Hello,

We build heavy handling equipment to order, each machine for one customer. We need the design of a rail-bound lifting carrier for halls where large machines are assembled. The hall crane sets a heavy unit on the carrier, which takes it along the track and raises it to working height at each station. We expect to build about ten a year.

It must carry and lift 40 t, with the load's centre up to 200 mm off the middle in both directions at once. Loads measure up to 1.2 m along the track, and some stick out well past one side of it. With the lift down, a load must rest no higher than 1.7 m above the rails. It must then rise by at least 500 mm, at 300 mm/min or faster. Travel should reach 18 m/min. A power cut or a broken connection must not drop a load, and a raised load must come down without mains. The carrier must stop by itself for a person standing on the track.

The rails are flat S355 bars, 60 mm wide and 25 mm high, 2,100 mm apart between centres, with dips of up to 10 mm in a metre. The floor is level with the rail heads. Expect dust and some dripping water, so the electrics need IP43. Supply is 400 V three-phase, 32 A.

Each carrier also needs a short track base, on which we test and ship it. Standing on that with the lift down, it must stay within 3.7 m long, 3.1 m wide, 2.75 m high and 15 t.

We are a plate and machine shop, and can't have press dies or moulds made for single orders. Customers' own fitters must be able to change a worn wheel without cutting or welding.

Regards

# The design

**What an off-centre 40 t does**

I assume 12 t for the carrier and 1.4 t for its base. Four lifting points at 965 mm from both centre lines keep the lever of an off-centre load short. The worst point carries 98.1 × (1 + 400/965) = 139 kN of load. With a quarter of the upper frame, which I put at 5.8 t, that makes 153 kN.

The load lies on four pads at ±400 and ±350 mm. If the pads lie even, a load at the off-centre limit lifts off the farthest one, and the nearest then takes 392 × 0.536 = 210 kN.

**Eight wheels, in pairs**

Four wheels would be simpler, but the worst would carry 171 kN. At 5.6 N/mm² on a 60 mm rail, that needs a tread of 171,000 / (5.6 × 60) = 510 mm, and everything above would rise with it. On even rails, eight wheels bring the worst down to 86 kN, which needs 256 mm. I take 330 mm. A wheel is changed when its tread has worn by 3 mm, to 324 mm across. On a 25 mm rail its flanges then still run 2 mm above the rail's foot.

Each pair runs in a rocker that tips 2 degrees each way, or 35 mm in a metre, so both wheels stay on a dipping rail. A 70 mm pin carries the chassis on two bronze bushes with graphite plugs: 166,000 / (2 × 70 × 60) = 20 MPa. The axles are 42CrMo4 and run in 22218 spherical roller bearings. At the wheel seat, less its keyway, 86 kN on a span of 225 mm bends them with about 56 MPa.

**Lifting beside the load**

A scissor lift folded to 10 degrees would need 449 kN / tan 10° = 2.5 MN. Screw jacks hold by themselves, but self-locking screws don't come down without power. At 30% efficiency they would also ask 449 × 5.8 / 0.3 = 8.7 kW. Hydraulic rams come down under the frame's own weight, so I choose rams.

A closed ram with this stroke is 1,185 mm from foot to cap. Under the frame it would put the pads far above 1.7 m. The four rams therefore stand in corner towers beside the load, and the pads lie 1,544 mm above the rails.

**Inverted rams**

The rod stands in the chassis, and the barrel rises with the upper frame. Pumps, valves and ports then share one frame, and no oil hose crosses the gap.

The bore is 200 mm, so 153 kN needs 49 bar. The 140 mm rods also guide the frame. Braking a raised, centred load puts 17 kN on the four, and 4,240 N × 765 mm gives 12 MPa of bending in each, so no separate guides are needed. The stroke is 600 mm, and the piston's skirt keeps piston and gland guides apart at the top.

A holding valve sits directly on each cap and is shut without power. If a hose bursts while the load is being lowered, a valve in the cap limits the oil to 14 l/min, or 7.4 mm/s.

**Pumps and motors**

Two 16 cm³ gear pumps each feed two rams and lift at 348 mm/min. With line losses I expect 58 bar at the pump. That asks 16.4 N m of a motor that gives 19.9 (3 kW at 1,440 rpm). A 10% overload at the off-centre limit puts 1.1 × 139 + 14 = 167 kN on the ram and needs 62 bar at the pump. Relief valves set to 60 bar would not let it rise, so they open at 68, where the motor has to give 16.4 × 68 / 58 = 19.2 N m. The holding valves' thermal reliefs lie above them, at 75 bar. Proportional valves and a linear transducer at each column keep the four rams in step.

**Two plate frames**

The chassis is a 320 mm deep box of S355 plate round an open middle. The columns stand within 185 mm of the rocker pins along the track and 85 mm across it, so the load bends the chassis little. Diaphragms stand right over the pins.

In the upper frame, 20 mm beams run under the pads. The 210 kN at a pad bends them with 52 kN m, which gives 103 MPa in the web alone, before deck and sole help.

When lowered, the frame lies on four steel rests. For work under the raised, empty frame, four props stand in those rests.

**Driving and stopping**

One wheel on each rail is driven by a 3 kW gearmotor of 72:1, keyed on its axle. The pair gives 2 × 1,370 / 0.165 = 16.6 kN. Rolling at 1% and starting at 0.1 m/s² ask about 10 kN. With the load 200 mm toward the undriven end, the driven wheels keep 102 kN, enough for 15 kN at a friction of 0.15.

The same two wheels brake. From full speed 15 kN stops the 52 t in 207 mm, and 0.16 s of response adds 55 mm, so on dry rails the carrier stops within 300 mm. A laser scanner at each end looks 750 mm past the tow lugs, or equally far out at the end that has none. Behind it come a foam bumper, slow and limit switches, and rubber buffers.

**Supply and cables**

Lift and travel are interlocked, so the motors draw at most 2 × 11.5 = 23 A, apart from the brief surge when the pumps start. The lift cabinet rides on the upper frame and the travel cabinet hangs from the chassis. Two umbilicals and an earth lead hang in a bight through the open middle. A battery runs controls and valves for 8 minutes, and lowering takes under 2. Each holding valve also has a hand release.

**Making ten a year**

Frame plates are laser-cut and welded. The seats that set the rams parallel are faced afterwards, each four in one plane. Thick lugs and rocker plates are flame-cut, and their bores are machined after welding where the weld could move them. Skins, towers and power houses are S235 sheet, laser-cut and, where needed, bent or rolled.

Wheels are sand-cast 42CrMo4, with 10 degrees of draft in the recesses and R10 at the web. Their treads are hardened and ground. Axles, pins and glands are turned. Valves, pumps, gearmotors, bearings, seals and switchgear are bought.

**Assembly and wheel change**

The rams are built on the bench and bolted into the upper frame from below. That frame is lowered until the rods enter their feet. Rockers, cabinets, covers, towers and power units follow, and the carrier is then set on its base.

To change a wheel, fitters jack up the chassis, set it on stands, unscrew the stop pin and draw the rocker pin. They take off the bearings, and a driven wheel's gearmotor, and unscrew the rocker's inner plate. The wheel is pressed on its axle, so the whole wheelset is swapped. Each inner plate is reamed together with its own rocker, so the plates must not be swapped.

**Check against the brief**

- **40 t, 200 mm off both ways:** met by calculation at 49 bar, with 10 bar between the pump's 58 and its relief valve. The overload test must confirm it, because a 10% overload leaves only 6.
- **Lift:** met, 600 mm at 348 mm/min.
- **Resting height:** met, 1,544 mm.
- **Travel speed:** met, 20.7 m/min on the customer's track. On the short base the slow switches hold it to 3 m/min.
- **1.2 m loads:** missed except near the middle, with 1,360 mm between the louvres of the power houses. Such a load must be set down within 80 mm of the middle, not 200 mm. Is that enough for you? The full 200 mm needs 1,600 mm. Each house would have to stand 120 mm farther out and the towers' inner walls give way too, and the place of tanks, cable ways and hoses would have to be worked out anew.
- **Overhanging loads:** met on the rear side only, about 25 mm above the covers. The lift cabinet blocks the front. The scanners guard a width of 2,660 mm, so someone beside the track isn't guarded yet from a load that sticks out farther. How far do yours?
- **No drop, and lowering without mains:** provided for, to be tested.
- **Stopping for a person:** to be tested, on wet rails too, which may need a longer field. Stopping, tolerance and a foot take 300 + 100 + 150 = 550 mm. The foam bumper stands 192 mm ahead of the tow lugs, and with a field of 550 mm past them it could touch the person from full speed. The field therefore needs 550 + 192 = 742 mm and is set to 750, and the track must be kept clear that far. The bumper leaves the wheel lanes bare and only backs up the scanner at creep speed.
- **Rails:** met. The wheels fit 60 mm heads at 2,100 mm, with 10 mm of play each way.
- **Dips:** met within a rocker. A twist between the four corners is taken only by the chassis flexing, which has to be worked out before release and then tested. On a stiff chassis, a rocker hanging over a dip would leave up to 171 + 121 = 292 kN on the worst one, or 146 kN a wheel. Tread and rail take 5.6 × 60 × 330 = 111 kN, and a driven wheel that hangs free doesn't brake. If the chassis flexes too little, two rockers need a balancing beam.
- **Level floor:** missed where the floor touches the rails. The wheel flanges need a groove at least 40 mm wide on both sides of each rail. It must be over 23 mm deep from the rail head, because worn treads let the flanges down by 3 mm. The base's rail stops and switch cams go to the ends of the hall's track, and must stand 25 mm below the rail heads beside them there too. On the level floor the 65 mm cams would hit the switches, which are 50 mm above the rails, and the 175 mm stops would block the scanners, which look out at 170 mm. They therefore need pockets 25 mm deep. Can the grooves and pockets be cut? The rest clears the floor. A 10 mm dip and 3 mm of wear lower the carrier by 13 mm, and the travel cabinet's hangers end 18 mm above the rails. One worn wheel in such a dip lowers the end of its rocker plates by 13 × (335 + 468) / 670 = 16 mm, so these are 20 mm up. The stop pins' chains are kept short and end 26 mm up.
- **IP43:** to be tested, together with the heat in the travel cabinet.
- **Supply:** met, 23 A for the motors and about 1 A for the controls. The pumps' starting surge is higher, but brief.
- **Size on the base:** met, 3.33 × 2.80 × 2.46 m with the lift down.
- **Mass:** estimated at 13.4 t, to be weighed.
- **Testing and shipping on the base:** not shown. Its tubes under 86 kN a wheel and the carrier's lashing are still to be calculated. Full speed can only be tested in the hall.
- **No dies or moulds of our own:** met, provided that a punching shop has a stock tool for the vents' louvres, which isn't settled yet. The wheels need only a foundry pattern.
- **Wheel change:** met by swapping the wheelset, with spanners and pullers. Putting a new wheel on an old axle needs a press.

**Next**

All four points hold up the release. The model below doesn't have the wider space between the power houses.

1. Settle the grooves and pockets with you.
2. Hear from you about 1.2 m loads.
3. Hear how far loads stick out, and guard that width.
4. Calculate the chassis's flexing, the base and the lashing, and find the louvre tool.

design.py (build123d, millimetres) builds the pieces and their assembly, and ends with product, the parts list, where each made piece names the folder of its shop programs. Its other words: bodies: what moves as one, the first standing still; joins: how the copies of a body hold; joints: a tree, each at 0 in the pose drawn; stops: copies that meet at the end of a range; couples: gears, screws, belts and cables; cables: drawn only; order: each copy with the way it comes from, and how far; show: about six seconds of the product at work; carries: the load of its use; yearly: how many are made in a year; spec: the ratings, loads, sizes and flows of such a product; drives: what moves each axis; tools: tool points with their payload; tolerances: datums, sizes and fits that matter, by piece. Part 1 of 6:

FILE: design.py
"""Four-column hydraulic lifting carrier on steel wheels, 40 t, standing on its track base."""

import math
from collections import defaultdict

from build123d import *


# ---- Track base
BASE_X, BASE_Y = 1425, 1400  # half sizes
BASE_TUBE, BASE_WALL, BASE_PLATE, BASE_BEND, EDGE_LEG = 80, 6, 8, 10, 70  # tubes
BASE_TOP = BASE_TUBE + BASE_PLATE
CROSS_TUBES_X = (-1385, -460, 460, 1385)
RAIL_Y, RAIL_W, RAIL_H = 1050, 60, 25  # flat rails
RAIL_TOP = BASE_TOP + RAIL_H
STUB_L = BASE_Y - EDGE_LEG - RAIL_Y - BASE_TUBE / 2
EYE_D, EYE_Y, EYE_BEND, EYE_LEG, EYES_X = 8, 1355, 20, 20, range(-1350, 1351, 450)
CHOCK_X, CHOCK_Y, CHOCK_L, CHOCK_H, CHOCK_T = 980, 1180, 70, 30, 50
STOP_L, STOP_H, STOP_T, STOP_FOOT, STOP_POST, BEARER_W = 200, 175, 200, 70, 50, 110  # rail stops, low enough for the scanners to look over, and the bars under them
STOP_BOLTS = [(x, y) for x in (90, 160) for y in (-32, 32)]
CROSS_TUBE_L = (2 * RAIL_Y - BASE_TUBE - 2 * BEARER_W) / 3
STOP_X, STOP_Y = BASE_X - STOP_L, (CROSS_TUBE_L + BEARER_W) / 2
TRAVEL = 200  # each way, until the buffers touch; for a longer run the stops and cams are unbolted and go to the ends of the site's track, in pockets 25 below the rail heads
CODE_STRIP = (700, 50, 1)

# ---- Wheels and axles
TREAD_D, TREAD_W, FLANGE_H, FLANK, RIM_W = 330, 80, 20, 12, 120  # crane wheel with straight tread and 10 of play to each side
HUB_D, HUB_L, WEB_T, RIM_IN_D, RECESS_DRAFT, WEB_PCD, WEB_HOLE = 160, 130, 60, 270, 10, 215, 20
SEAT_D, SEAT_GRIP, KEY_W, KEY_H, KEY_L, KEY_SUNK = 100, 0.07, 28, 16, 100, 10  # DIN 6885 key 28 x 16
KEYWAY_TOP = SEAT_D / 2 + KEY_H - KEY_SUNK + 0.4
BEARING_D, BEARING_OD, BEARING_W, JOURNAL_GRIP, HOUSING_PLAY = 90, 160, 40, 0.02, 0.04  # spherical roller bearing 22218 on m6 in G7
SEAL_D, SEAL_OD, SEAL_W, SEAL_LIP_D, SEAL_LIP = 110, 140, 12, 134, 2  # DIN 3760 lip seal and the shoulder behind it
END_PLATE_T, END_SCREWS = 10, ((0, -25), (0, 25))
AXLE_Z = RAIL_TOP + TREAD_D / 2
COVER_D, COVER_T, COVER_PCD = 280, 15, 240
COVER_SPIGOT, COVER_HUB_D, COVER_HUB, GREASE_ANGLE, GREASE_Z = 4.8, 180, 25, 22.5, 7

# ---- Rockers
PIVOT_X, AXLE_X, PIN_DROP, ROCK = 780, 335, 15, 2
ROCKER_X, ROCKER_H, SHOULDER_H, CROWN_X, ROCKER_R = 518, 145, 80, 455, 50  # 20 above the rails; one worn wheel in a dip lowers the end by 16
ROCKER_IN, ROCKER_T, INNER_T = 75, 60, 70
ROCKER_OUT, INNER_OUT = ROCKER_IN + ROCKER_T, ROCKER_IN + INNER_T
BEARING_IN = ROCKER_OUT - 5 - BEARING_W
BEARING_OUT = BEARING_IN + BEARING_W
END_FLOAT = 5  # the outer bearing locates the axle; the inner one is free by this much each way
TIE_L, TIE_T, TIE_Z, TIE_SCREWS, TIE_DOWELS, TIE_DOWEL = 300, 40, -120, (-125, -45, 45, 125), (-85, 85), (16, 50)
PIN_D, PIN_PLAY, PIN_COVER_D, PIN_COVER_PCD = 70, 0.06, 140, 100
PIN_DOWEL, PIN_DOWEL_SUNK, PIN_DOWELS, PIN_END = (10, 24), 16, ((-21, 0), (21, 0)), ROCKER_OUT - 0.3
LUG_T, LUG_OUT, LUG_X, LUG_R = 50, 70, 138, 80
LUG_SEAT_D, LUG_SUNK = 115, 3  # the bushes' seats are faced after welding, 134 +-0.1 apart, which leaves a rocker 1 of end play
LUG_SPACER, LUG_SPACER_Z = (240, 60), 110  # ties each pair of lugs into a fork
BUSH_OD, BUSH_L, BUSH_GRIP, BUSH_FLANGE_D, BUSH_FLANGE_T = 85, 60, 0.07, 105, 7.5  # a bush's bore closes by its grip when it is pressed in
STOP_PIN_AT, STOP_PIN_D, STOP_HEAD_D, STOP_HEAD_L, STOP_SPIGOT = (110, 35), 20, 28, 6, (14, 19)
HANDLE_D, HANDLE_L, HANDLE_HUB_D, HANDLE_HUB_L = 10, 100, 22, 45
HANDLE_Z, HANDLE_HOLE = STOP_HEAD_L + HANDLE_HUB_D / 2, STOP_SPIGOT[0] + 0.2  # the handle is plug-welded on the pin's spigot
CENTRE = (8, 7)  # centre holes, across and deep
STOP_HOLE_D = 28.5  # lets the rocker tip 2 degrees each way
CHAIN_X, CHAIN_EYE, LINK_PITCH, CHAIN_RING, RING_HOLE = 152, (176, -22), 19, 10, 5

# ---- Travel drives
DRIVE_D, DRIVE_KEY_W, DRIVE_KEY_H, DRIVE_KEY_L, DRIVE_KEY_SUNK = 50, 14, 9, 160, 5.5  # hollow shaft 50 H7, DIN 6885 key 14 x 9
DRIVE_FILLET = 2  # at the shoulder of the reducer's seat, inside the drive spacer
ARM_IN, ARM_T, ARM_PCD, ARM_R, ARM_EYE_R = 185, 60, 158, 100, 58
ARM_BUSH_D, ARM_BUSH_L, ARM_LIP_D = 80, 55, 74
PEG_AT = (AXLE_X - STOP_PIN_AT[0], STOP_PIN_AT[1])
ARM_REACH, ARM_TILT = math.hypot(*PEG_AT), math.degrees(math.atan2(PEG_AT[1], PEG_AT[0]))
PEG_D, PEG_FOOT_D, PEG_GRIP, PEG_SCREW = 50, 60, 30, 24
REDUCER_W, SLEEVE_L, REDUCER_NOSE, MOTOR_END, BRAKE_END = 200, 210, 190, 480, 550
REDUCER_MID = ARM_IN + ARM_T + REDUCER_W / 2
SLEEVE_IN = REDUCER_MID - SLEEVE_L / 2
AXLE_END = SLEEVE_IN + SLEEVE_L - 2
RATIO, MOTOR_RPM = 72, 1440

# ---- Chassis
CHASSIS_X, CHASSIS_Y, CHASSIS_Z, CHASSIS_TOP = 1215, 1220, 480, 800
SOLE_X, SOLE_Y, SOLE_T, PLATE_T, END_WEB_T = 1305, 1225, 25, 20, 25
WEB_Z = CHASSIS_Z + SOLE_T
WEB_H = CHASSIS_TOP - PLATE_T - WEB_Z
SKIN_T, BOSS_D, BOSS_L = 3, 20, 20
SIDE_WEB_Y = CHASSIS_Y - SKIN_T - BOSS_L
WELL, INNER_WEB = 720, 740  # the open middle and the webs round it
PANEL_X, PANEL_Z, PANEL_TOP = 1185, 520, 779
STEP_LOW, STEP_HIGH, STEP_X0, STEP_X1 = 578, 675, 663, 741
RECESS_X, RECESS_Z, RECESS_W, RECESS_H, RECESS_HOLES = 392, 715, 266, 114, 95
PANEL_SCREWS = [(x, 738) for x in (-1150, -700, 0, 700, 1150)]
STEP_SCREWS = [(-772, 637), (0, 558), (772, 637)]
EDGE_SCREWS_Z = (558, 645)
END_LUG_W, END_LUG_H, END_LUG_Z, END_LUG_Y, END_LUG_HOLE = 100, 215, 565, 1185, 40
END_LUG_HOLES = ((53, 43), (53, 180))
TOW_REACH, TOW_R, TOW_Z, TOW_Y, TOW_BORE, TOW_PCD, KEEPER_T = 195, 62, 688, 975, 52, 90, 6
RING_Y = 1130
APRON_X, APRON_H, APRON_T, APRON_DEPTH = 525, 100, 10, 310
GUARD_T, GUARD_Y, GUARD_LOW, GUARD_TOP, GUARD_LEG, GUARD_FOOT = 5, 180, 146, 466, 113, 73
GUARD_BOLTS_Y, GUARD_BOLTS_Z = 90, 430
CHEEK_SCREW_X, CHEEK_SCREW_Z = 460, 425
REST_X, REST_Y, REST_W = 605, 780, 110
TOP_BOSS_D, TOP_BOSS_T, TOP_BOSS_AT = 60, 10, (400, 1170)
HANGER_X, HANGER_T, HANGER_LOW, HANGERS_Y = 248, 8, 131, (-1157, -982)  # 18 above the rails; a dip takes 10 and worn treads 3
TIE_BASES = ((327, -SOLE_Y, 457), (227, HANGERS_Y[0] - HANGER_T, 402))
BRIDGE_W, BRIDGE_H, BRIDGE_L, BRIDGE_X, BRIDGE_Y, UMBILICAL_Y = 130, 45, 120, 815, 140, -850  # cable bridges and ways
UMBILICAL_HOLE, LEAD_HOLE, SADDLE_Z, CLAMP_SCREWS = 70, 30, 612, ((-55, -28), (55, -28))
UMBILICALS = {6: 14, 7: 12}  # power and control: way of the entry plates, and diameter
PROP_D, PROP_L, PROP_PEG, PROP_Y, POCKET = 50, 520, (30, 40), 490, (580, 58, 40)  # service props and the pockets that they lie in

# ---- Buffers and guards at both ends of the chassis
# Two of the eight wheels brake, and sensor, relay and brake take 0.16 s: even with its load off centre the carrier stops in 300 from full speed, and in 13 from its creep of 50 mm/s.
GROUND = RAIL_TOP + 50  # buffers, switches and scanners stay above this, and so clear a floor that is flush with the rails
BUFFER, BUFFER_L, BUFFER_BASE_W, BUFFER_BASE_T, BUFFER_BOLTS = (200, 100), 125, 290, 8, (122, 26)  # a pair takes 6.4 kJ; at full speed the loaded carrier brings 4.4 with its drives on
BUFFER_X, BUFFER_Z, BUFFER_PLATE_T = STOP_X - TRAVEL - BUFFER_L, GROUND + BUFFER[1] / 2, 25
GUSSET_T, GUSSET_IN, GUSSET_KNEE, GUSSET_OUT, GUSSET_LOW, GUSSET_NOTCH = 40, 725, 1070, 1200, 300, 70
LIMIT_X, LIMIT_W, LIMIT_H, LIMIT_GAP, LIMIT_SCREWS = 840, 40, 66, 10, ((0, 32), (0, 56))
SLOW_RUN, LIMIT_RUN = 420, 25  # from where each switch opens to where the buffers touch
CAMS = {"Slow cam": (-1, LIMIT_X + TRAVEL - SLOW_RUN), "Limit cam": (1, LIMIT_X + TRAVEL - LIMIT_RUN)}  # side of the track, and where each begins
CAM_BAR, CAM_Y, CAM_INSET = GROUND - LIMIT_GAP - BASE_TOP, STOP_Y - (GUSSET_T + LIMIT_W) / 2, 25
CAM_END = LIMIT_X + TRAVEL + 85  # both switches stay open until the buffers are shut
BUMPER_Y, BUMPER_LOW, BUMPER_SIDE, BUMPER_NOSE = 850, 325, 110, 370  # between the corner guards; it backs the scanner up at creep speed only
BUMPER_PLATE_T, BUMPER_BOLTS_Y, BUMPER_MID, TONGUE_Y = 12, (-720, -220, 220, 720), 385, 90
SCAN_Z = BASE_TOP + STOP_H + 20  # the scan plane passes over the rail stops, 170 above the rails
SCANNER_EYE, SCANNER_SCREWS = 47, 60  # the plane's height over the screws, and their places
SCANNER_Z = SCAN_Z - SCANNER_EYE
STOP_BOX, STOP_BOX_DEPTH, STOP_BOX_SCREWS, STOP_BUTTONS = 72, 62, ((-22, -44), (22, 44)), ((-1060, 720), (1060, 720))
JUNCTION_X, JUNCTION_SCREWS, PLUG_H, END_LEAD = 1130, 75, 55, (1260, 110)
READER_AT, READER_SCREWS = (900, -150), 35

# ---- Lift columns
COLUMN, STROKE = 965, 600
STOOL_D, STOOL_WALL, STOOL_H, STOOL_TOP_D, STOOL_TOP_T, STOOL_BORE = 194, 20, 150, 320, 45, 130
SEAT_SUNK, FOOT_SEAT_D, COLLAR_SEAT_D, COLLAR_SEAT_T = 5, 294, 480, 15  # the rams' eight seats are faced after welding, each four in one plane
FOOT_Z = WEB_Z + STOOL_H + STOOL_TOP_T - SEAT_SUNK
FOOT_D, FOOT_T, FOOT_PCD, FOOT_NECK_D, FOOT_H, FOOT_FLOOR, FOOT_PILOT = 290, 25, 245, 190, 90, 30, 5
ROD_D, ROD_L, ROD_PCD, SOCKET_PLAY = 140, 995, 80, 0.06
ROD_Z = FOOT_Z + FOOT_FLOOR
COLLAR_D, COLLAR_T, COLLAR_PCD, COLLAR_FACE_D, UPPER_Z = 500, 80, 420, COLLAR_SEAT_D + 6, 930
BARREL_Z = UPPER_Z - COLLAR_SEAT_T
COLLAR_Z = BARREL_Z + SEAT_SUNK - COLLAR_T
BORE, BARREL_D, BARREL_L, BARREL_PCD, BARREL_HEADS = 200, 273, 915, 238, (26, 18)
GLAND_NOSE_D, GLAND_NOSE_L, GLAND_D, GLAND_L, SPIGOT_PLAY = 180, 70, 204, 85, 0.1
GUIDE_OD, GUIDE_L, GUIDE_PLAY, ROD_SEAL_OD, ROD_SEAL_W = 160, 100, 0.1, 152, 12
WIPER_OD, WIPER_W, WIPER_GRIP = 160, 10, 0.2  # open housing for a metal-cased wiper, ISO 6195 type B
SKIRT_D, SKIRT_L, PISTON_L, PISTON_PLAY, PISTON_WELL_D, PISTON_WELL = 170, 90, 100, 1, 125, 20
PISTON_Z = BARREL_Z + GLAND_L + STROKE
WEAR_T, WEAR_W, WEAR_AT, PISTON_SEAL_T, PISTON_SEAL_W, PISTON_SEAL_AT = 1.5, 20, (98, 162), 7.5, 10, 135
CORD, GROOVE_DEEP, GROOVE_W, LIP_SQUEEZE = 5, 4, 7, 1.2  # O-rings and lip seals, squeezed by a fifth
GLAND_GROOVE, CAP_GROOVE, ROD_GROOVE = 120, -18, 960
LEAD_IN, LEAD_IN_ANGLE = 6, 20  # on each edge that squeezes a seal as it goes in, ISO 3601-2 and ISO 5597
LEAD_IN_FLARE = 2 * LEAD_IN * math.tan(math.radians(LEAD_IN_ANGLE))
CAP_T, CAP_SPIGOT, PORT_D, HOLDER_SCREWS, CARTRIDGE_D, CARTRIDGE_L = 50, 30, 12, 30, 20, 30
CAP_TOP = BARREL_Z + BARREL_L + CAP_T
BREATHER_Z = 100
GAUGE_AT, GAUGE_D, GAUGE_TOP, GAUGE_SCREWS, GAUGE_FLANGE = (1170, 780), 34, 1700, 30, (40, 76)

# ---- Upper frame
CORNER, CORNER_R, TAIL, DECK_Z = 985, 237, 15, 1360
FRAME = CORNER + CORNER_R
UP_WEB_Z = UPPER_Z + PLATE_T
UP_WEB_H = DECK_Z - PLATE_T - UP_WEB_Z
SOLE_STUD_D, SOLE_STUD_OUT, SOLE_STUD_AT = 10, 25, (460, 730)  # bright studs under the sole, screwed in after painting
OUTER_WEB_T, CORNER_WEB_T, GRID, BEAM_Y, WAY, WAY_Z = 15, 10, 680, 350, (340, 160), 1150  # webs and cable ways
TRAY_Z = WAY_Z - WAY[1] / 2 + 10  # the cables lie in the webs' windows
PAD_RING_T, RISER_X, RISER, DROP_Y = 40, 755, (70, 150), -1000
LOAD_PAD_X, LOAD_PAD, LOAD_PAD_T, FACING, FACING_T = 400, (340, 240), 40, (240, 220), 12
PAD_SCREWS = [(x, y) for x in (-144, 144) for y in (-80, 80)]
PAD_POST, PAD_POST_WALL, PAD_POST_H, PAD_HEAD_T = 200, 10, 220, 25  # they hold a long load clear of the covers and the rear pedestal
PAD_TOP = DECK_Z + LOAD_PAD_T + PAD_POST_H + PAD_HEAD_T + FACING_T
SKIN_TOP, TRIM_LOW, TRIM_HIGH, TRIM_X = 1358, 1005, 1157, 850
SKIN_SCREWS_X, SCREWS_HIGH, SCREWS_LOW, TRIM_SCREWS = (-885, -295, 295, 885), 1330, 975, ((-673, 1121), (673, 1121))
CORNER_SCREWS = {SCREWS_LOW: (8, 82), SCREWS_HIGH: (3, 87)}  # degrees round the corner
FENDER_OUT = 70

# ---- Towers and power houses
SPLAY, TOWER_BACK, TOWER_H, SEAM = 27, 325, 1100, 5
SPLAY_L = (TOWER_BACK + CORNER_R * math.sin(math.radians(SPLAY))) / math.cos(math.radians(SPLAY))
POST_D, POST_WALL, POST_H, FLOOR_T, RIM_T, RIM_WIDE = 32, 10, 72, 10, 6, 35
FLOOR_Z = DECK_Z + POST_H + FLOOR_T
SKIRT_RUN, DOOR_FROM, DOOR_TO, DOOR_LOW, DOOR_TOP, DOOR_GAP = 60, 45, 445, 125, 1000, 3
TOWER_LATCH, TOWER_HINGES, DOOR_VENT_AT = (88, 410), (250, 880), 252
VENT_Z, VENT_H, VENT_LAP, VENT_T, VENT_WIDTHS = 2075, 330, 15, 1.5, (200, 300, 440)
LOUVRE_W, LOUVRE_H, LOUVRE_PITCH, LOUVRE_ROWS, LOUVRE_END = 14, 8, 22, 14, 10
INNER_VENT_Y, HOUSE_VENT_Y = 160, 290
TOWER_POST_PCD, HOSE_WAY, HOSE_WAY_AT = 350, (200, 160), (COLUMN - 40, 1960)
HOUSE_X, HOUSE_OUT, HOUSE_Y, HOUSE_TOP, HOUSE_FRAME_T = 685, 1414, 658, 2325, 6
HOUSE_POSTS = [(x, s * y) for x, y in ((760, 570), (1170, 570), (1000, 430)) for s in (-1, 1)]
HOUSE_ROOF_SCREWS = [(x, s * (HOUSE_Y - 20)) for x in (850, 1350) for s in (-1, 1)]
HOUSE_DOOR_Y, HOUSE_WINDOW_Y, HOUSE_LATCH, HOUSE_HINGES, HINGE_PAD = 635, (30, 618), (55, 1700), (1580, 2180), (20, 30)
KERB, KERB_H, KERB_WALL = (80, 160), 25, 4
ANTENNA_AT, BEACON_AT = (735, HOUSE_Y - 20), (1150, 0)
CURTAIN_Y, CURTAIN_Z, CURTAIN_L, CURTAIN_SCREWS, CURTAIN_LEAD = 305, 1450, 870, (250, 800), 330
COVER_X, COVER_TOP, COVER_BACK, PEDESTAL_X, PEDESTAL_TOP, PEDESTAL_T = 438, 1628, -870, 430, 1485, 5
CLEAT, CLEAT_SCREW_Z, PEDESTAL_SCREWS_X, COVER_SCREWS_X = (30, 20), 18, (-403, 403), (500, 660)
COVER_POST_AT, POST_HOLE = (560, -1150), 20.4  # the posts stand in holes of the deck
DECK_EARTH, SOLE_EARTH = (-300, -810), (188, -900)  # earthing screws
BOND_X, BOND_Y, BIGHT_Z = 110, -315, 200  # those of the lead from frame to frame, and how low it and the umbilicals hang

# ---- Power units
WORKING_BAR = 50  # in the most loaded ram: the rated load's centre may lie up to 200 off the middle of the pads, in x and y at once
RELIEF_BAR, THERMAL_BAR = 68, 75  # where the pumps' relief valves begin to open, and what oil that is locked in a ram may warm to
TANK_X, TANK_W, TANK_L, TANK_H, TANK_T, TANK_RIM_T, GASKET_T, LID_T = 1040, 420, 700, 340, 4, 10, 2, 12
TANK_FOOT, TANK_FEET_Y, TANK_BOLTS_X = (500, 50, 10), 300, 232
LID_TOP = FLOOR_Z + TANK_FOOT[2] + TANK_H + TANK_RIM_T + GASKET_T + LID_T
LID_SCREWS = [(s * (TANK_W / 2 - 18), y) for y in (-332, -110, 110, 332) for s in (-1, 1)] + [(0, -332), (0, 332)]
PUMP_AT, PUMP_PCD, BELL_T, BELL_L, PUMP_SCREWS = (0, 160), 215, 15, 120, [(x, y) for x in (-36, 36) for y in (-48, 48)]  # IEC B5 flange 250
MANIFOLD_AT, MANIFOLD, STATIONS, GALLERY_X, GALLERY_Z, GALLERY_D = (30, -150), (90, 180, 80), (-60, 0, 60), 11, 22, 14
VALVE_SCREWS = ((21.5, 15.5), (-19, 16.25), (-19, -16.25), (21.5, -15.5))  # ISO 4401-03 face
PORT_P, PORT_A, VALVE_PORT_D, OUTLET_Z = 10.4, 8.8, 6, 56  # ISO 4401-03 face
MANIFOLD_SCREWS = [(x, y) for x in (-34, 34) for y in (-75, 75)]
FEED_PORT, DRAIN_PORT = (-GALLERY_X, 30), (GALLERY_X, -50)
ADAPTOR_L, HOSE_END, HOSE_BEND = 35, 45, 100  # a DN10 hose is rigid at its ends and bends no tighter; each one in the tank has a single bend
FILLER_AT, IO_AT, IO_SCREWS = (120, -280), (-140, -150), 135
FILTER_AT, FILTER_D, FILTER_SCREWS, FILTER_INLET = (125, 0), 70, 46, -ADAPTOR_L - HOSE_END - HOSE_BEND
FILTER_TURN = -math.degrees(math.atan2(*(f - m - d for f, m, d in zip(FILTER_AT, MANIFOLD_AT, DRAIN_PORT))))  # its inlet faces the manifold's drain
SIGHT_Z, SIGHT_STUDS, DRAIN_Z, DRAIN_BOSS = 210, 63.5, 30, (28, 16)  # the oil stands 270 deep, and 138 at full stroke; the strainer's top is at 73
SIGHT_Y, DRAIN_Y, COCK_REACH, COCK_DROP = 150, -150, 70, 70
PUMP_PILOT, PUMP_PORT_Y, PUMP_PORT_Z, SUCTION_THREAD, SUCTION_D = 36.5, 36, -65, 27, 20  # group 2 flange; the oil comes in at 1.2 m/s
MOTOR_SHAFT, PUMP_SHAFT, MOTOR_KEY, PUMP_KEY = 28, 18, (8, 7, 40), (6, 6, 20)  # DIN 6885 keys
HUBS = {"Motor key": (MOTOR_SHAFT, MOTOR_KEY, 4, -21), "Pump key": (PUMP_SHAFT, PUMP_KEY, 3.5, -84)}  # shaft, key, its seat's depth, and height over the lid
COUPLING_D, COUPLING_Z, SET_SCREW_L = 65, 3, 12

# ---- Cabinets
BOX_T, BOX_FLOOR_T, PAN, DOOR_OFF, LIP, BACKPLATE_T, CONTROL_HOLE = 2, 8, 15, 1, 22, 5, 22.5  # controls to IEC 60947-5-1, 22 mm
FOAM_T, TONGUE, KEEPER, CONTROL_L = 19, 19, (14, 18), 50  # door seals, latch tongues and the controls' bodies
HINGE_AT, MULLION, STUD_L = (8, 30), (6, 25), 20  # concealed hinges from the front corner, the bar between the doors, and earth studs
LIFT_LOOP, TRAVEL_LOOP, STRAP_LOOP = (37, 160), (22, 100), 38  # the door leads' loops at the hinges, from the side wall and high, and the straps' bow
LIFT_BOX, LIFT_FACE, PLINTH_H, DOOR_SEAM = (844, 335, 837), -1225, 158, 4
LIFT_DOOR = ((LIFT_BOX[0] - DOOR_SEAM) / 2, LIFT_BOX[2] - PLINTH_H - DOOR_SEAM)
ISOLATOR_AT, LIFT_LAMPS, LIFT_LATCH, RATING_AT = (-3, 134), ((-42, 136), (35, 136)), (-168, 0), (5, 0)
SOCKETS = ((-122, -12), (-9, -12), (301, -12), (378, -12))
SOCKET_THREADS = (48, 48, 30, 30)
TRAVEL_BOX, TRAVEL_FACE, TRAVEL_Z = (412, 265, 332), -1235, 144
TRAVEL_LAMPS = [(x, 92) for x in (-32, 23, 79)]
TRAVEL_SWITCHES = [(x, 10) for x in (-32, 23, 79)] + [(x, -70) for x in (23, 79)]
TRAVEL_LATCH, PLUG_AT, PLUG_SCREWS = (162, -5), (-97, 55), [(x, y) for x in (-16, 16) for y in (-35, 35)]
SELECTOR_TURN, DOOR_TAB = -45, (42, 16)
CABINET_VENT, CABINET_VENT_ROWS, CABINET_VENTS = 150, 6, ((150, 165), (150, 690))
LIFT_BACKPLATE, LIFT_BACKPLATE_Z, LIFT_RAILS, LIFT_RAIL_L, LIFT_BOARD = (350, 600), 498, (220, 60, -225), 300, (0, -90)
TRAVEL_BACKPLATE, TRAVEL_BACKPLATE_Z, TRAVEL_RAIL, TRAVEL_RAIL_L, TRAVEL_BOARD = (350, 220), 190, (100, -60), 140, (100, 40)
FLOOR_RAIL_Y = 60  # the travel cabinet's terminals lie on its floor, before the inverters
INVERTERS_X, INVERTER_SCREWS, RESISTORS, RESISTOR_SCREWS, RESISTOR_H = (-110, -15), 95, ((-140, 195), (140, 195)), 100, 30
FAN, FAN_Z, FAN_SCREWS, AIR_SLOT, AIR_SLOTS, AIR_Y, MAT = (120, 38), 195, 52.5, (140, 8), range(60, 281, 14), 133, (160, 250, 10)
ENTRY_WAYS, ENTRY_PITCH, ENTRY_SCREWS, TRAVEL_ENTRY_Z = 14, 22, 168, 42  # cable entry plates
BOARD, BOARD_T, BOARD_HOLES, STANDOFF_L = (100, 80), 1.6, [(x, y) for x in (-45, 45) for y in (-35, 35)], 12
BOARD_COILS, BOARD_INLET, BOARD_INPUTS = [(x, 29) for x in (-22, -4, 14, 32)], (-38, -16), (-5, -29)  # keyed sockets

PITCH = {3: 0.5, 4: 0.7, 5: 0.8, 6: 1, 8: 1.25, 10: 1.5, 12: 1.75, 16: 2, 20: 2.5, 24: 3, 30: 3.5}  # ISO 261 coarse
CLEAR = {3: 3.4, 4: 4.5, 5: 5.5, 6: 6.6, 8: 9, 10: 11, 12: 13.5, 16: 17.5, 20: 22, 24: 26, 30: 33}  # ISO 273 medium
UP, DOWN, RIGHT, LEFT, BACK, FRONT = (0, 0, 1), (0, 0, -1), (1, 0, 0), (-1, 0, 0), (0, 1, 0), (0, -1, 0)
ON_FLOOR, ON_EDGE = (Align.CENTER, Align.CENTER, Align.MIN), (Align.CENTER, Align.MIN, Align.MIN)
HANGING = (Align.CENTER, Align.CENTER, Align.MAX)
BOTH = (-1, 1)


# ---- Modelling helpers

def at(x=0, y=0, z=0, up=UP):
    """A place whose z points up that way; on a wall its y is upright."""
    along = {UP: RIGHT, DOWN: RIGHT, FRONT: RIGHT, BACK: LEFT, RIGHT: BACK, LEFT: FRONT}[up]
    return Plane((x, y, z), x_dir=along, z_dir=up).location


def polar(r, angle):
    return r * math.cos(math.radians(angle)), r * math.sin(math.radians(angle))


def bolt_circle(d, count, start=0, centre=(0, 0)):
    return [(centre[0] + x, centre[1] + y) for x, y in (polar(d / 2, start + k * 360 / count) for k in range(count))]


def four(x, y):
    return [(-x, -y), (x, -y), (x, y), (-x, y)]


def shifted(spots, x=0, y=0):
    return [(u + x, v + y) for u, v in spots]


def outline(*corners, plane=Plane.XY):
    """A polygon; a third number at a corner rounds it."""
    with BuildSketch(plane) as sketch:
        with BuildLine():
            Polyline([c[:2] for c in corners], close=True)
        make_face()
        if sketch.face().normal_at().Z < 0:
            add(-sketch.face(), mode=Mode.REPLACE)
        for x, y, r in (c for c in corners if len(c) == 3):
            fillet(sketch.vertices().sort_by_distance((x, y, 0))[0], r)
    return sketch.sketch


def section(*corners):
    """Half of a round piece, as (diameter, z); a third number at a corner chamfers it."""
    with BuildSketch(Plane.XZ) as sketch:
        with BuildLine():
            Polyline([(c[0] / 2, c[1]) for c in corners], close=True)
        make_face()
        for d, z, size in (c for c in corners if len(c) == 3):
            chamfer(sketch.vertices().sort_by_distance((d / 2, z, 0))[0], size)
    return sketch.sketch


def groove(d, z, deep=GROOVE_DEEP, wide=GROOVE_W):
    """The corners of a groove in an outside diameter, upward from z."""
    return (d, z), (d - 2 * deep, z), (d - 2 * deep, z + wide), (d, z + wide)


def strip(corners, t, r, plane=Plane.XY):
    """The section of a sheet bent to the left round these outside corners, with inside radius r."""
    with BuildSketch(plane) as sketch:
        with BuildLine():
            FilletPolyline(corners, radius=r + t)
            offset(amount=t, side=Side.LEFT)
        make_face()
    return sketch.sketch


def channel(width, leg, t, r, plane=Plane.XY):
    """A U with its web on the x axis and its legs along y."""
    return strip([(-width / 2, leg), (-width / 2, 0), (width / 2, 0), (width / 2, leg)], t, r, plane)


def holes(d, spots=((0, 0),)):
    with Locations(*spots):
        Hole(d / 2)


def bores(d, depth, places):
    with Locations(*places):
        Cylinder(d / 2, depth, align=HANGING, mode=Mode.SUBTRACT)


def drill_point(d):
    return d / 2 / math.tan(math.radians(59))


def drilled(d, depth, places):
    """Blind holes down each place's z, ending in the drill's point."""
    for place in places:
        revolve(place * section((0, 0), (d, 0), (d, -depth), (0, -depth - drill_point(d))), Axis(place), mode=Mode.SUBTRACT)


def tapped(d, depth, places, pitch=None):
    """Blind threads: the core hole runs three pitches deeper."""
    pitch = pitch or PITCH[d]
    drilled(d - pitch, depth + 3 * pitch, places)
    bores(d, depth, places)


def windows(size, r, spots=((0, 0),), plane=Plane.XY, depth=50):
    with BuildSketch(plane) as sketch:
        with Locations(*spots):
            RectangleRounded(*size, r)
    extrude(sketch.sketch, amount=depth, both=True, mode=Mode.SUBTRACT)


def slab(size, t, r, spot=(0, 0), z=0, mode=Mode.ADD):
    with BuildSketch(Plane.XY.offset(z)) as sketch:
        with Locations(spot):
            RectangleRounded(*size, r)
    extrude(sketch.sketch, amount=t, mode=mode)


def rod(d, length, place=Location(), mode=Mode.ADD):
    with Locations(place):
        Cylinder(d / 2, length, align=ON_FLOOR, mode=mode)


def block(x, y, z, mode=Mode.ADD):
    """A box between these limits."""
    with Locations((min(x), min(y), min(z))):
        Box(abs(x[1] - x[0]), abs(y[1] - y[0]), abs(z[1] - z[0]), align=Align.MIN, mode=mode)


def hexagon(flats, height, place=Location()):
    with BuildSketch(Plane(place)) as sketch:
        RegularPolygon(flats / 2, 6, major_radius=False)
    extrude(sketch.sketch, amount=height)


def mirrored(shape):
    with BuildPart() as other:
        add(shape)
        mirror(about=Plane.YZ, mode=Mode.REPLACE)
    return other.part


# ---- Track base

def box_tube(length, size=(BASE_TUBE, BASE_TUBE), wall=BASE_WALL):
    with BuildPart() as tube:
        with BuildSketch():
            RectangleRounded(*size, 2 * wall)
            RectangleRounded(*[side - 2 * wall for side in size], wall, mode=Mode.SUBTRACT)
        extrude(amount=length / 2, both=True)
    return tube.part


def make_rail_bearer():
    return box_tube(2 * BASE_X)


def make_cross_tube():
    return box_tube(CROSS_TUBE_L)


def make_stub_tube():
    return box_tube(STUB_L)


def stop_bolts():
    return [(s * (STOP_X + x), y) for s in BOTH for x, y in STOP_BOLTS]


def cam_screws(piece):
    return CAMS[piece][1] + CAM_INSET, CAM_END - CAM_INSET


def cam_holes():
    """In the near stop bearer, which has a slow cam at its right end and a limit cam at its left."""
    return [(-side * x, STOP_Y - CAM_Y) for piece, (side, _) in CAMS.items() for x in cam_screws(piece)]


def make_stop_bearer():
    with BuildPart() as bearer:
        Box(2 * BASE_X, BEARER_W, BASE_TUBE, align=ON_FLOOR)
        tapped(20, 38, [at(x, y, BASE_TUBE) for x, y in stop_bolts()])
        tapped(12, 32, [at(x, y, BASE_TUBE) for x, y in cam_holes()])
    return bearer.part


def make_base_deck():
    """Half of the deck."""
    with BuildPart() as deck:
        block((-BASE_X, BASE_X), (EDGE_LEG - BASE_Y, 0), (-BASE_PLATE, 0))
        holes(CLEAR[20], shifted(stop_bolts(), y=-STOP_Y))
        holes(CLEAR[12], shifted(cam_holes(), y=-STOP_Y))
    return deck.part


def make_base_edge():
    """A pressed channel; the lashing eyes stand in its upper flange and are welded from both sides."""
    with BuildPart() as edge:
        extrude(channel(BASE_TOP, EDGE_LEG, BASE_PLATE, BASE_BEND, Plane.ZY), amount=BASE_X, both=True)
        bores(EYE_D + 0.2, BASE_PLATE, [at(x + s * EYE_BEND, BASE_Y - EYE_Y, BASE_TOP / 2) for x in EYES_X for s in BOTH])
    return edge.part


def make_rail():
    with BuildPart() as rail:
        Box(2 * BASE_X, RAIL_W, RAIL_H, align=ON_FLOOR)
    return rail.part


def make_rail_stop():
    """Stands between the rails; a buffer meets its upright."""
    with BuildPart() as stop:
        extrude(outline((0, 0), (STOP_L, 0), (STOP_L, STOP_FOOT), (STOP_POST, STOP_FOOT, 15), (STOP_POST, STOP_H), (0, STOP_H)), amount=STOP_T / 2, both=True)
        bores(CLEAR[20], STOP_FOOT, [at(x, STOP_FOOT, z, BACK) for x, z in STOP_BOLTS])
    return stop.part


def cam_bar(piece):
    """A square bar on the deck, which a switch senses from above; the buffer passes over it."""
    start = CAMS[piece][1]
    with BuildPart() as bar:
        Box(CAM_END - start, CAM_BAR, CAM_BAR, align=(Align.MIN, Align.CENTER, Align.MIN))
        with Locations(*[(x - start, 0, CAM_BAR) for x in cam_screws(piece)]):
            CounterSinkHole(CLEAR[12] / 2, 2.24 * 12 / 2, counter_sink_angle=90)
    return bar.part


def make_slow_cam():
    return cam_bar("Slow cam")


def make_limit_cam():
    return cam_bar("Limit cam")


def make_code_strip():
    with BuildPart() as tape:
        slab(CODE_STRIP[:2], CODE_STRIP[2], 3)
    return tape.part


def make_lashing_eye():
    with BuildPart() as eye:
        with BuildLine():
            Line((-EYE_BEND, 0), (-EYE_BEND, EYE_LEG))
            ThreePointArc((-EYE_BEND, EYE_LEG), (0, EYE_LEG + EYE_BEND), (EYE_BEND, EYE_LEG))
            Line((EYE_BEND, EYE_LEG), (EYE_BEND, 0))
        with BuildSketch(Plane.XZ):
            with Locations((-EYE_BEND, 0)):
                Circle(EYE_D / 2)
        sweep()
    return eye.part


def make_chock():
    with BuildPart() as chock:
        extrude(outline((0, 0), (CHOCK_L, 0), (CHOCK_L, 5), (25, CHOCK_H), (0, CHOCK_H)), amount=CHOCK_T)
    return chock.part


def make_base_tag():
    with BuildPart() as tag:
        slab((105, 52), SKIN_T, 3)
    return tag.part


# ---- Wheels and axles

def wheel_recess():
    """The cast hollow between hub and rim on the upper side, as (radius, z)."""
    lean = math.tan(math.radians(RECESS_DRAFT))
    return [(HUB_D / 2, HUB_L / 2), (HUB_D / 2 + lean * (HUB_L - WEB_T) / 2, WEB_T / 2, 10),
            (RIM_IN_D / 2 - lean * (RIM_W - WEB_T) / 2, WEB_T / 2, 10), (RIM_IN_D / 2, RIM_W / 2)]


def wheel_flank():
    """From the flange's tip down to the tread, as (radius, z)."""
    return [(TREAD_D / 2 + FLANGE_H, TREAD_W / 2 + FLANGE_H * math.tan(math.radians(FLANK))), (TREAD_D / 2, TREAD_W / 2)]


def make_wheel():
    upper = [(SEAT_D / 2, HUB_L / 2 - 1), (SEAT_D / 2 + 1, HUB_L / 2), *wheel_recess(), (TREAD_D / 2 + FLANGE_H, RIM_W / 2), *wheel_flank()]
    lower = [(r, -z, *more) for r, z, *more in reversed(upper)]
    with BuildPart() as wheel:
        revolve(outline(*upper, *lower, plane=Plane.XZ), Axis.Z)
        block((0, KEYWAY_TOP), (-KEY_W / 2, KEY_W / 2), (-HUB_L, HUB_L), Mode.SUBTRACT)
        holes(WEB_HOLE, bolt_circle(WEB_PCD, 4, 45))
    return wheel.part


def keyseat(d, width, length, sunk, z=0, side=RIGHT):
    with BuildSketch(Plane(at(up=side)).offset(d / 2 - sunk)) as seat:
        with Locations((0, z)):
            SlotOverall(length, width, rotation=90)
    extrude(seat.sketch, amount=2 * sunk, mode=Mode.SUBTRACT)


def axle_half():
    """Outer journal, wheel seat, and the collar that the wheel is pressed up to and the inner seal runs on."""
    journal, seat, collar = BEARING_D + JOURNAL_GRIP, SEAT_D + SEAT_GRIP, BEARING_IN + END_FLOAT
    return [(0, 2 - BEARING_OUT), (journal, 2 - BEARING_OUT, 1), (journal, 2 - HUB_L / 2), (seat, 2 - HUB_L / 2, 1),
            (seat, HUB_L / 2), (SEAL_D, HUB_L / 2), (SEAL_D, collar, 1), (journal, collar)]


def make_idle_axle():
    end = BEARING_OUT + END_FLOAT - 2
    with BuildPart() as axle:
        revolve(section(*axle_half(), (BEARING_D + JOURNAL_GRIP, end, 1), (0, end)), Axis.Z)
        keyseat(SEAT_D, KEY_W, KEY_L, KEY_SUNK)
        tapped(12, 24, [at(x, y, z, way) for x, y in END_SCREWS for z, way in ((2 - BEARING_OUT, DOWN), (end, UP))])
    return axle.part


def make_driven_axle():
    step, shaft = SLEEVE_IN - 12, DRIVE_D - 0.02
    with BuildPart() as axle:
        revolve(section(*axle_half(), (BEARING_D + JOURNAL_GRIP, step, 1), (shaft, step), (shaft, AXLE_END, 1), (0, AXLE_END)), Axis.Z)
        fillet(axle.edges().filter_by(GeomType.CIRCLE).sort_by_distance((shaft / 2, 0, step))[0], DRIVE_FILLET)
        keyseat(SEAT_D, KEY_W, KEY_L, KEY_SUNK)
        keyseat(DRIVE_D, DRIVE_KEY_W, DRIVE_KEY_L, DRIVE_KEY_SUNK, REDUCER_MID)
        tapped(12, 24, [at(x, y, 2 - BEARING_OUT, DOWN) for x, y in END_SCREWS])
        tapped(16, 34, [at(z=AXLE_END)])
    return axle.part


def make_key(width, height, length):
    with BuildPart() as key:
        with BuildSketch():
            SlotOverall(length, width, rotation=90)
        extrude(amount=height)
    return key.part


def make_axle_spacer():
    """Between hub and bearing; the lip seal runs on it."""
    length, bore = BEARING_IN - HUB_L / 2, BEARING_D + 0.1
    with BuildPart() as spacer:
        revolve(section((bore, 0, 1), (SEAL_D, 0, 0.5), (SEAL_D, length, 1), (bore, length, 1)), Axis.Z)
    return spacer.part


def make_drive_spacer():
    """Carries the reducer's clamping force to the bearing."""
    length, bore = SLEEVE_IN - BEARING_OUT - END_FLOAT, BEARING_D + 0.1
    with BuildPart() as spacer:
        revolve(section((bore, 0, 1), (SEAL_D, 0, 0.5), (SEAL_D, length, 1), (DRIVE_D + 0.5, length, 0.5), (DRIVE_D + 0.5, length - 10), (bore, length - 10)), Axis.Z)
    return spacer.part


def make_axle_end_plate():
    with BuildPart() as plate:
        rod(SEAL_D - 4, END_PLATE_T)
        with Locations(*[(x, y, END_PLATE_T) for x, y in END_SCREWS]):
            CounterSinkHole(CLEAR[12] / 2, 2.24 * 12 / 2, counter_sink_angle=90)
    return plate.part


def make_reducer_end_plate():
    with BuildPart() as plate:
        rod(DRIVE_D + 18, END_PLATE_T)
        holes(CLEAR[16])
    return plate.part


def cover_rim():
    return [(BEARING_OD - 16, -COVER_SPIGOT), (BEARING_OD - SPIGOT_PLAY, -COVER_SPIGOT, 1), (BEARING_OD - SPIGOT_PLAY, 0), (COVER_D, 0, 0.5), (COVER_D, COVER_T, 1.5)]


def make_axle_cover():
    with BuildPart() as cover:
        revolve(section((0, 7), (BEARING_OD - 16, 7), *cover_rim(), (0, COVER_T)), Axis.Z)
        holes(CLEAR[12], bolt_circle(COVER_PCD, 8))
        holes(6)
    return cover.part


def grease_way():
    return Rot(0, 0, GREASE_ANGLE) * at(COVER_D / 2, 0, GREASE_Z, RIGHT)


def make_open_cover():
    """Its hub holds the seal; a way from the rim leads grease in behind it."""
    floor = COVER_HUB - SEAL_W
    with BuildPart() as cover:
        revolve(section((SEAL_D + 10, floor), (SEAL_D + 10, floor - 2), (BEARING_OD - 16, floor - 2), *cover_rim(), (COVER_HUB_D, COVER_T), (COVER_HUB_D, COVER_HUB, 1),
                        (SEAL_OD, COVER_HUB, 1), (SEAL_OD, floor)), Axis.Z)
        holes(CLEAR[12], bolt_circle(COVER_PCD, 8))
        bores(6 - PITCH[6], (COVER_D - SEAL_D) / 2, [grease_way()])
        bores(6, 10, [grease_way()])
    return cover.part


def make_bearing_outer():
    with BuildPart() as ring:
        revolve(section((142, 0), (BEARING_OD, 0, 1.5), (BEARING_OD, BEARING_W, 1.5), (142, BEARING_W), (146, 30), (147, 20), (146, 10)), Axis.Z)
    return ring.part


def make_bearing_inner():
    """The inner ring with its two rows of rollers."""
    row = [(108, 0), (108, 3), (143.1, 3), (145.9, 10), (146.7, 18), (116, 18)]
    with BuildPart() as ring:
        revolve(section((BEARING_D, 0, 1.5), *row, *[(d, BEARING_W - z) for d, z in reversed(row)], (BEARING_D, BEARING_W, 1.5)), Axis.Z)
    return ring.part


def make_lip_seal():
    with BuildPart() as seal:
        revolve(section((116, 0), (SEAL_OD, 0), (SEAL_OD, SEAL_W), (134, SEAL_W), (134, 3), (119, 3), (117, 10), (113, 10), (SEAL_D - 1, 7.5), (SEAL_D - 1, 6.5)), Axis.Z)
    return seal.part


def make_grease_nipple():
    with BuildPart() as nipple:
        revolve(section((2, -6), (6, -6), (6, 0), (9, 0), (9, 2), (6, 2), (2, 0)), Axis.Z)
    return nipple.part

# ---- Rockers

def rocker_side(t):
    """A side plate with the seats for two seals, two bearings and the pin."""
    half = [(ROCKER_X, -ROCKER_H, ROCKER_R), (ROCKER_X, SHOULDER_H, 15), (CROWN_X + 30, SHOULDER_H, 15), (CROWN_X - 10, ROCKER_H, 40)]
    axles, housing, floor = [(s * AXLE_X, 0) for s in BOTH], BEARING_OD + HOUSING_PLAY, BEARING_IN - ROCKER_IN
    with BuildPart() as plate:
        extrude(outline(*half, *[(-x, y, r) for x, y, r in reversed(half)]), amount=t)
        for x, y in axles:
            seat = section((0, 0), (SEAL_LIP_D, 0), (SEAL_LIP_D, SEAL_LIP), (SEAL_OD, SEAL_LIP), (SEAL_OD, floor), (housing, floor), (housing, t - 1), (housing + 2, t), (0, t))
            revolve(Pos(x, y) * seat, Axis((x, y, 0), UP), mode=Mode.SUBTRACT)
        revolve(Pos(0, -PIN_DROP) * section((0, 0), (PIN_D, 0), (PIN_D, t - 1), (PIN_D + 2, t), (0, t)), Axis((0, -PIN_DROP, 0), UP), mode=Mode.SUBTRACT)
        bolts = [p for axle in axles for p in bolt_circle(COVER_PCD, 8, centre=axle)] + bolt_circle(PIN_COVER_PCD, 4, 45, (0, -PIN_DROP))
        tapped(12, 24, [at(x, y, t) for x, y in bolts])
    return plate.part


def make_rocker_plate():
    with BuildPart() as plate:
        add(rocker_side(ROCKER_T))
        tapped(6, 12, [at(*CHAIN_EYE, ROCKER_T)])
        holes(24, [STOP_PIN_AT])
    return plate.part


def make_rocker_plate_mirrored():
    return mirrored(make_rocker_plate())


def make_rocker_inner_plate():
    """Dowelled and screwed to the tie, so that the wheelsets go in and come out whole. It fits either hand, until its dowel holes are reamed together with a tie's."""
    with BuildPart() as plate:
        add(rocker_side(INNER_T))
        holes(PEG_SCREW, [(s * STOP_PIN_AT[0], STOP_PIN_AT[1]) for s in BOTH])
        holes(CLEAR[20], [(x, TIE_Z) for x in TIE_SCREWS])
        holes(TIE_DOWEL[0], [(x, TIE_Z) for x in TIE_DOWELS])
    return plate.part


def make_rocker_tie():
    with BuildPart() as tie:
        Box(TIE_L, 2 * ROCKER_IN, TIE_T)
        tapped(20, 36, [at(x, ROCKER_IN, 0, BACK) for x in TIE_SCREWS])
        drilled(TIE_DOWEL[0], TIE_DOWEL[1] / 2 + 2, [at(x, ROCKER_IN, 0, BACK) for x in TIE_DOWELS])
    return tie.part


def make_pivot_lug():
    top, seat = CHASSIS_Z - AXLE_Z + PIN_DROP, LUG_T - LUG_SUNK
    with BuildPart() as lug:
        extrude(outline((-LUG_X, top), (-LUG_X, 0, 60), (-LUG_R + 25, -LUG_R, 50), (LUG_R - 25, -LUG_R, 50), (LUG_X, 0, 60), (LUG_X, top)), amount=LUG_T)
        revolve(section((0, 0), (BUSH_OD, 0), (BUSH_OD, seat - 1), (BUSH_OD + 2, seat), (LUG_SEAT_D, seat), (LUG_SEAT_D, LUG_T), (0, LUG_T)), Axis.Z, mode=Mode.SUBTRACT)
        holes(STOP_HOLE_D, [(s * STOP_PIN_AT[0], STOP_PIN_AT[1] + PIN_DROP) for s in BOTH])
    return lug.part


def make_lug_spacer():
    with BuildPart() as spacer:
        Box(*LUG_SPACER, 2 * (LUG_OUT - LUG_T))
    return spacer.part


def make_pivot_bush():
    """Graphite plugs in its bore and flange lubricate it for life; they are left out."""
    seat, bore, end = BUSH_OD + BUSH_GRIP, PIN_D + BUSH_GRIP, BUSH_FLANGE_T - BUSH_L
    with BuildPart() as bush:
        revolve(section((bore, end, 1), (seat, end, 1), (seat, 0), (BUSH_FLANGE_D, 0), (BUSH_FLANGE_D, BUSH_FLANGE_T, 1), (bore, BUSH_FLANGE_T, 1)), Axis.Z)
    return bush.part


def make_pivot_pin():
    """Two dowels lock it to the outer cover against turning; the thread between them takes a puller."""
    tip = ROCKER_T - INNER_T - PIN_END
    with BuildPart() as pin:
        revolve(section((0, tip + CENTRE[1]), (CENTRE[0], tip), (PIN_D - PIN_PLAY, tip, 2), (PIN_D - PIN_PLAY, PIN_END, 2), (0, PIN_END)), Axis.Z)
        tapped(16, 32, [at(z=PIN_END)])
        drilled(PIN_DOWEL[0], PIN_DOWEL_SUNK + 2, [at(x, y, PIN_END) for x, y in PIN_DOWELS])
    return pin.part


def make_pin_cover():
    with BuildPart() as cover:
        rod(PIN_COVER_D, COVER_T)
        holes(CLEAR[12], bolt_circle(PIN_COVER_PCD, 4, 45))
        drilled(PIN_DOWEL[0] + 0.5, PIN_DOWEL[1] - PIN_DOWEL_SUNK, [at(x, y, 0, DOWN) for x, y in PIN_DOWELS])
    return cover.part


def make_stop_pin():
    """Screws through the side plate; its plain end stands in the lug's wide hole."""
    tip, spigot, top = -ROCKER_T - 45, STOP_SPIGOT[0], STOP_HEAD_L + STOP_SPIGOT[1]
    with BuildPart() as pin:
        revolve(section((0, tip + CENTRE[1]), (CENTRE[0], tip), (STOP_PIN_D, tip, 1), (STOP_PIN_D, -42), (24, -40), *groove(24, -6, 2.2, 6)[:3],
                        (STOP_HEAD_D, 0), (STOP_HEAD_D, STOP_HEAD_L, 1), (spigot, STOP_HEAD_L), (spigot, top, 1), (0, top)), Axis.Z)
    return pin.part


def make_stop_handle():
    half = [(HANDLE_HUB_D, HANDLE_HUB_L / 2, 1), (HANDLE_D, HANDLE_HUB_L / 2), (HANDLE_D, HANDLE_L / 2, 1), (0, HANDLE_L / 2)]
    with BuildPart() as handle:
        revolve(section(*[(d, -z, *more) for d, z, *more in reversed(half)], *half), Axis.Z)
        holes(HANDLE_HOLE, [at(up=BACK)])
        holes(RING_HOLE, [at(z=CHAIN_X - STOP_PIN_AT[0], up=BACK)])
    return handle.part


def make_chain():
    """Hangs in a bight from a ring on the handle to an eye screw in the side plate."""
    reach, drop = CHAIN_EYE[0] - CHAIN_X, STOP_PIN_AT[1] - CHAIN_EYE[1]
    first = -2 * CHAIN_RING - LINK_PITCH / 2 + 1
    links = [Pos(0, first - k * LINK_PITCH) * Rot(0, 90 * (k % 2), 90) for k in range(8)]
    links += [Pos(reach / 2, first - 7.45 * LINK_PITCH) * Rot(90, 0, 0) * Pos(k * 7, 0) for k in (-0.6, 0.6)]
    links += [Pos(reach, first - k * LINK_PITCH) * Rot(0, 90 * (k % 2), 90) for k in range(2, 8)]
    with BuildPart() as chain:
        with BuildSketch(*[Plane(link) for link in links]):
            SlotOverall(LINK_PITCH + 6, 11)
            SlotOverall(LINK_PITCH - 1, 5, mode=Mode.SUBTRACT)
        extrude(amount=1.4, both=True)
        with Locations(at(0, -CHAIN_RING, 0, RIGHT)):
            Torus(CHAIN_RING, 1)
        rod(6, HANDLE_Z + 12, Pos(reach, -drop, -HANDLE_Z - 9))
    return chain.part


# ---- Travel drives

def make_torque_arm():
    """It has a set of bolt holes for each hand; the bush is pressed in up to the lip of its eye."""
    lean, eye = math.degrees(math.acos((ARM_R - ARM_EYE_R) / ARM_REACH)), Pos(ARM_REACH, 0)
    lip = ARM_T - ARM_BUSH_L
    with BuildPart() as arm:
        rod(2 * ARM_R, ARM_T)
        rod(2 * ARM_EYE_R, ARM_T, eye)
        extrude(outline(polar(ARM_R, -lean), *shifted([polar(ARM_EYE_R, s * lean) for s in BOTH], ARM_REACH), polar(ARM_R, lean)), amount=ARM_T)
        holes(SEAL_D + 6)
        holes(CLEAR[12], [p for s in BOTH for p in bolt_circle(ARM_PCD, 6, s * ARM_TILT)])
        seat = section((0, 0), (ARM_LIP_D, 0), (ARM_LIP_D, lip), (ARM_BUSH_D, lip), (ARM_BUSH_D, ARM_T - 1), (ARM_BUSH_D + 2, ARM_T), (0, ARM_T))
        revolve(eye * seat, Axis(eye), mode=Mode.SUBTRACT)
    return arm.part


def make_arm_bush():
    """Rubber, bonded and precompressed between two steel sleeves."""
    outside, inner = ARM_BUSH_D + BUSH_GRIP, PEG_D + 6
    end = [(PEG_D, 0, 1), (inner, 0), (inner, 2), (ARM_LIP_D, 2), (ARM_LIP_D, 0), (outside, 0, 0.5)]
    with BuildPart() as bush:
        revolve(section(*end, *[(d, ARM_BUSH_L - z, *more) for d, z, *more in reversed(end)]), Axis.Z)
    return bush.part


def make_torque_peg():
    """Its screw presses it onto the side plate with 150 kN, so that the arm's 11 kN neither tips nor slides it."""
    foot, tip, stem = ARM_IN - INNER_OUT - END_FLOAT, ARM_IN - INNER_OUT + ARM_BUSH_L, PEG_D - 0.1
    with BuildPart() as peg:
        revolve(section((CLEAR[PEG_SCREW], 0), (PEG_FOOT_D, 0, 0.5), (PEG_FOOT_D, foot, 1), (stem, foot), (stem, tip, 1), (38, tip), (38, PEG_GRIP), (CLEAR[PEG_SCREW], PEG_GRIP)), Axis.Z)
    return peg.part


def make_sleeve(bore, outside, length):
    """A bought ring of plain section."""
    with BuildPart() as sleeve:
        rod(outside, length)
        holes(bore)
    return sleeve.part


def make_reducer_case():
    half = REDUCER_W / 2
    with BuildPart() as case:
        extrude(outline((-118, -118, 50), (REDUCER_NOSE, -118, 12), (REDUCER_NOSE, 140, 12), (-118, 140, 70)), amount=half - 6, both=True)
        Cylinder(ARM_R - 6, REDUCER_W)
        extrude(outline((-106, -106, 40), (REDUCER_NOSE - 30, -106, 8), (REDUCER_NOSE - 30, 128, 8), (-106, 128, 60)), amount=half - 32, both=True, mode=Mode.SUBTRACT)
        holes(70.1)
        rod(30.1, 60, at(REDUCER_NOSE - 50, up=RIGHT), Mode.SUBTRACT)
        bores(12, 22, [at(x, y, s * half, (0, 0, s)) for x, y in bolt_circle(ARM_PCD, 6) for s in BOTH])
    return case.part


def make_reducer_output():
    """The hollow shaft with the last wheel."""
    with BuildPart() as output:
        revolve(section((DRIVE_D, -SLEEVE_L / 2, 1), (70, -SLEEVE_L / 2), (70, 11), (120, 11), (120, 13), (200, 21), (200, 50), (90, 50), (90, 67.5),
                        (70, 67.5), (70, SLEEVE_L / 2), (DRIVE_D, SLEEVE_L / 2, 1)), Axis.Z)
        block((0, DRIVE_D / 2 + DRIVE_KEY_H - DRIVE_KEY_SUNK + 0.3), (-DRIVE_KEY_W / 2, DRIVE_KEY_W / 2), (-SLEEVE_L, SLEEVE_L), Mode.SUBTRACT)
    return output.part
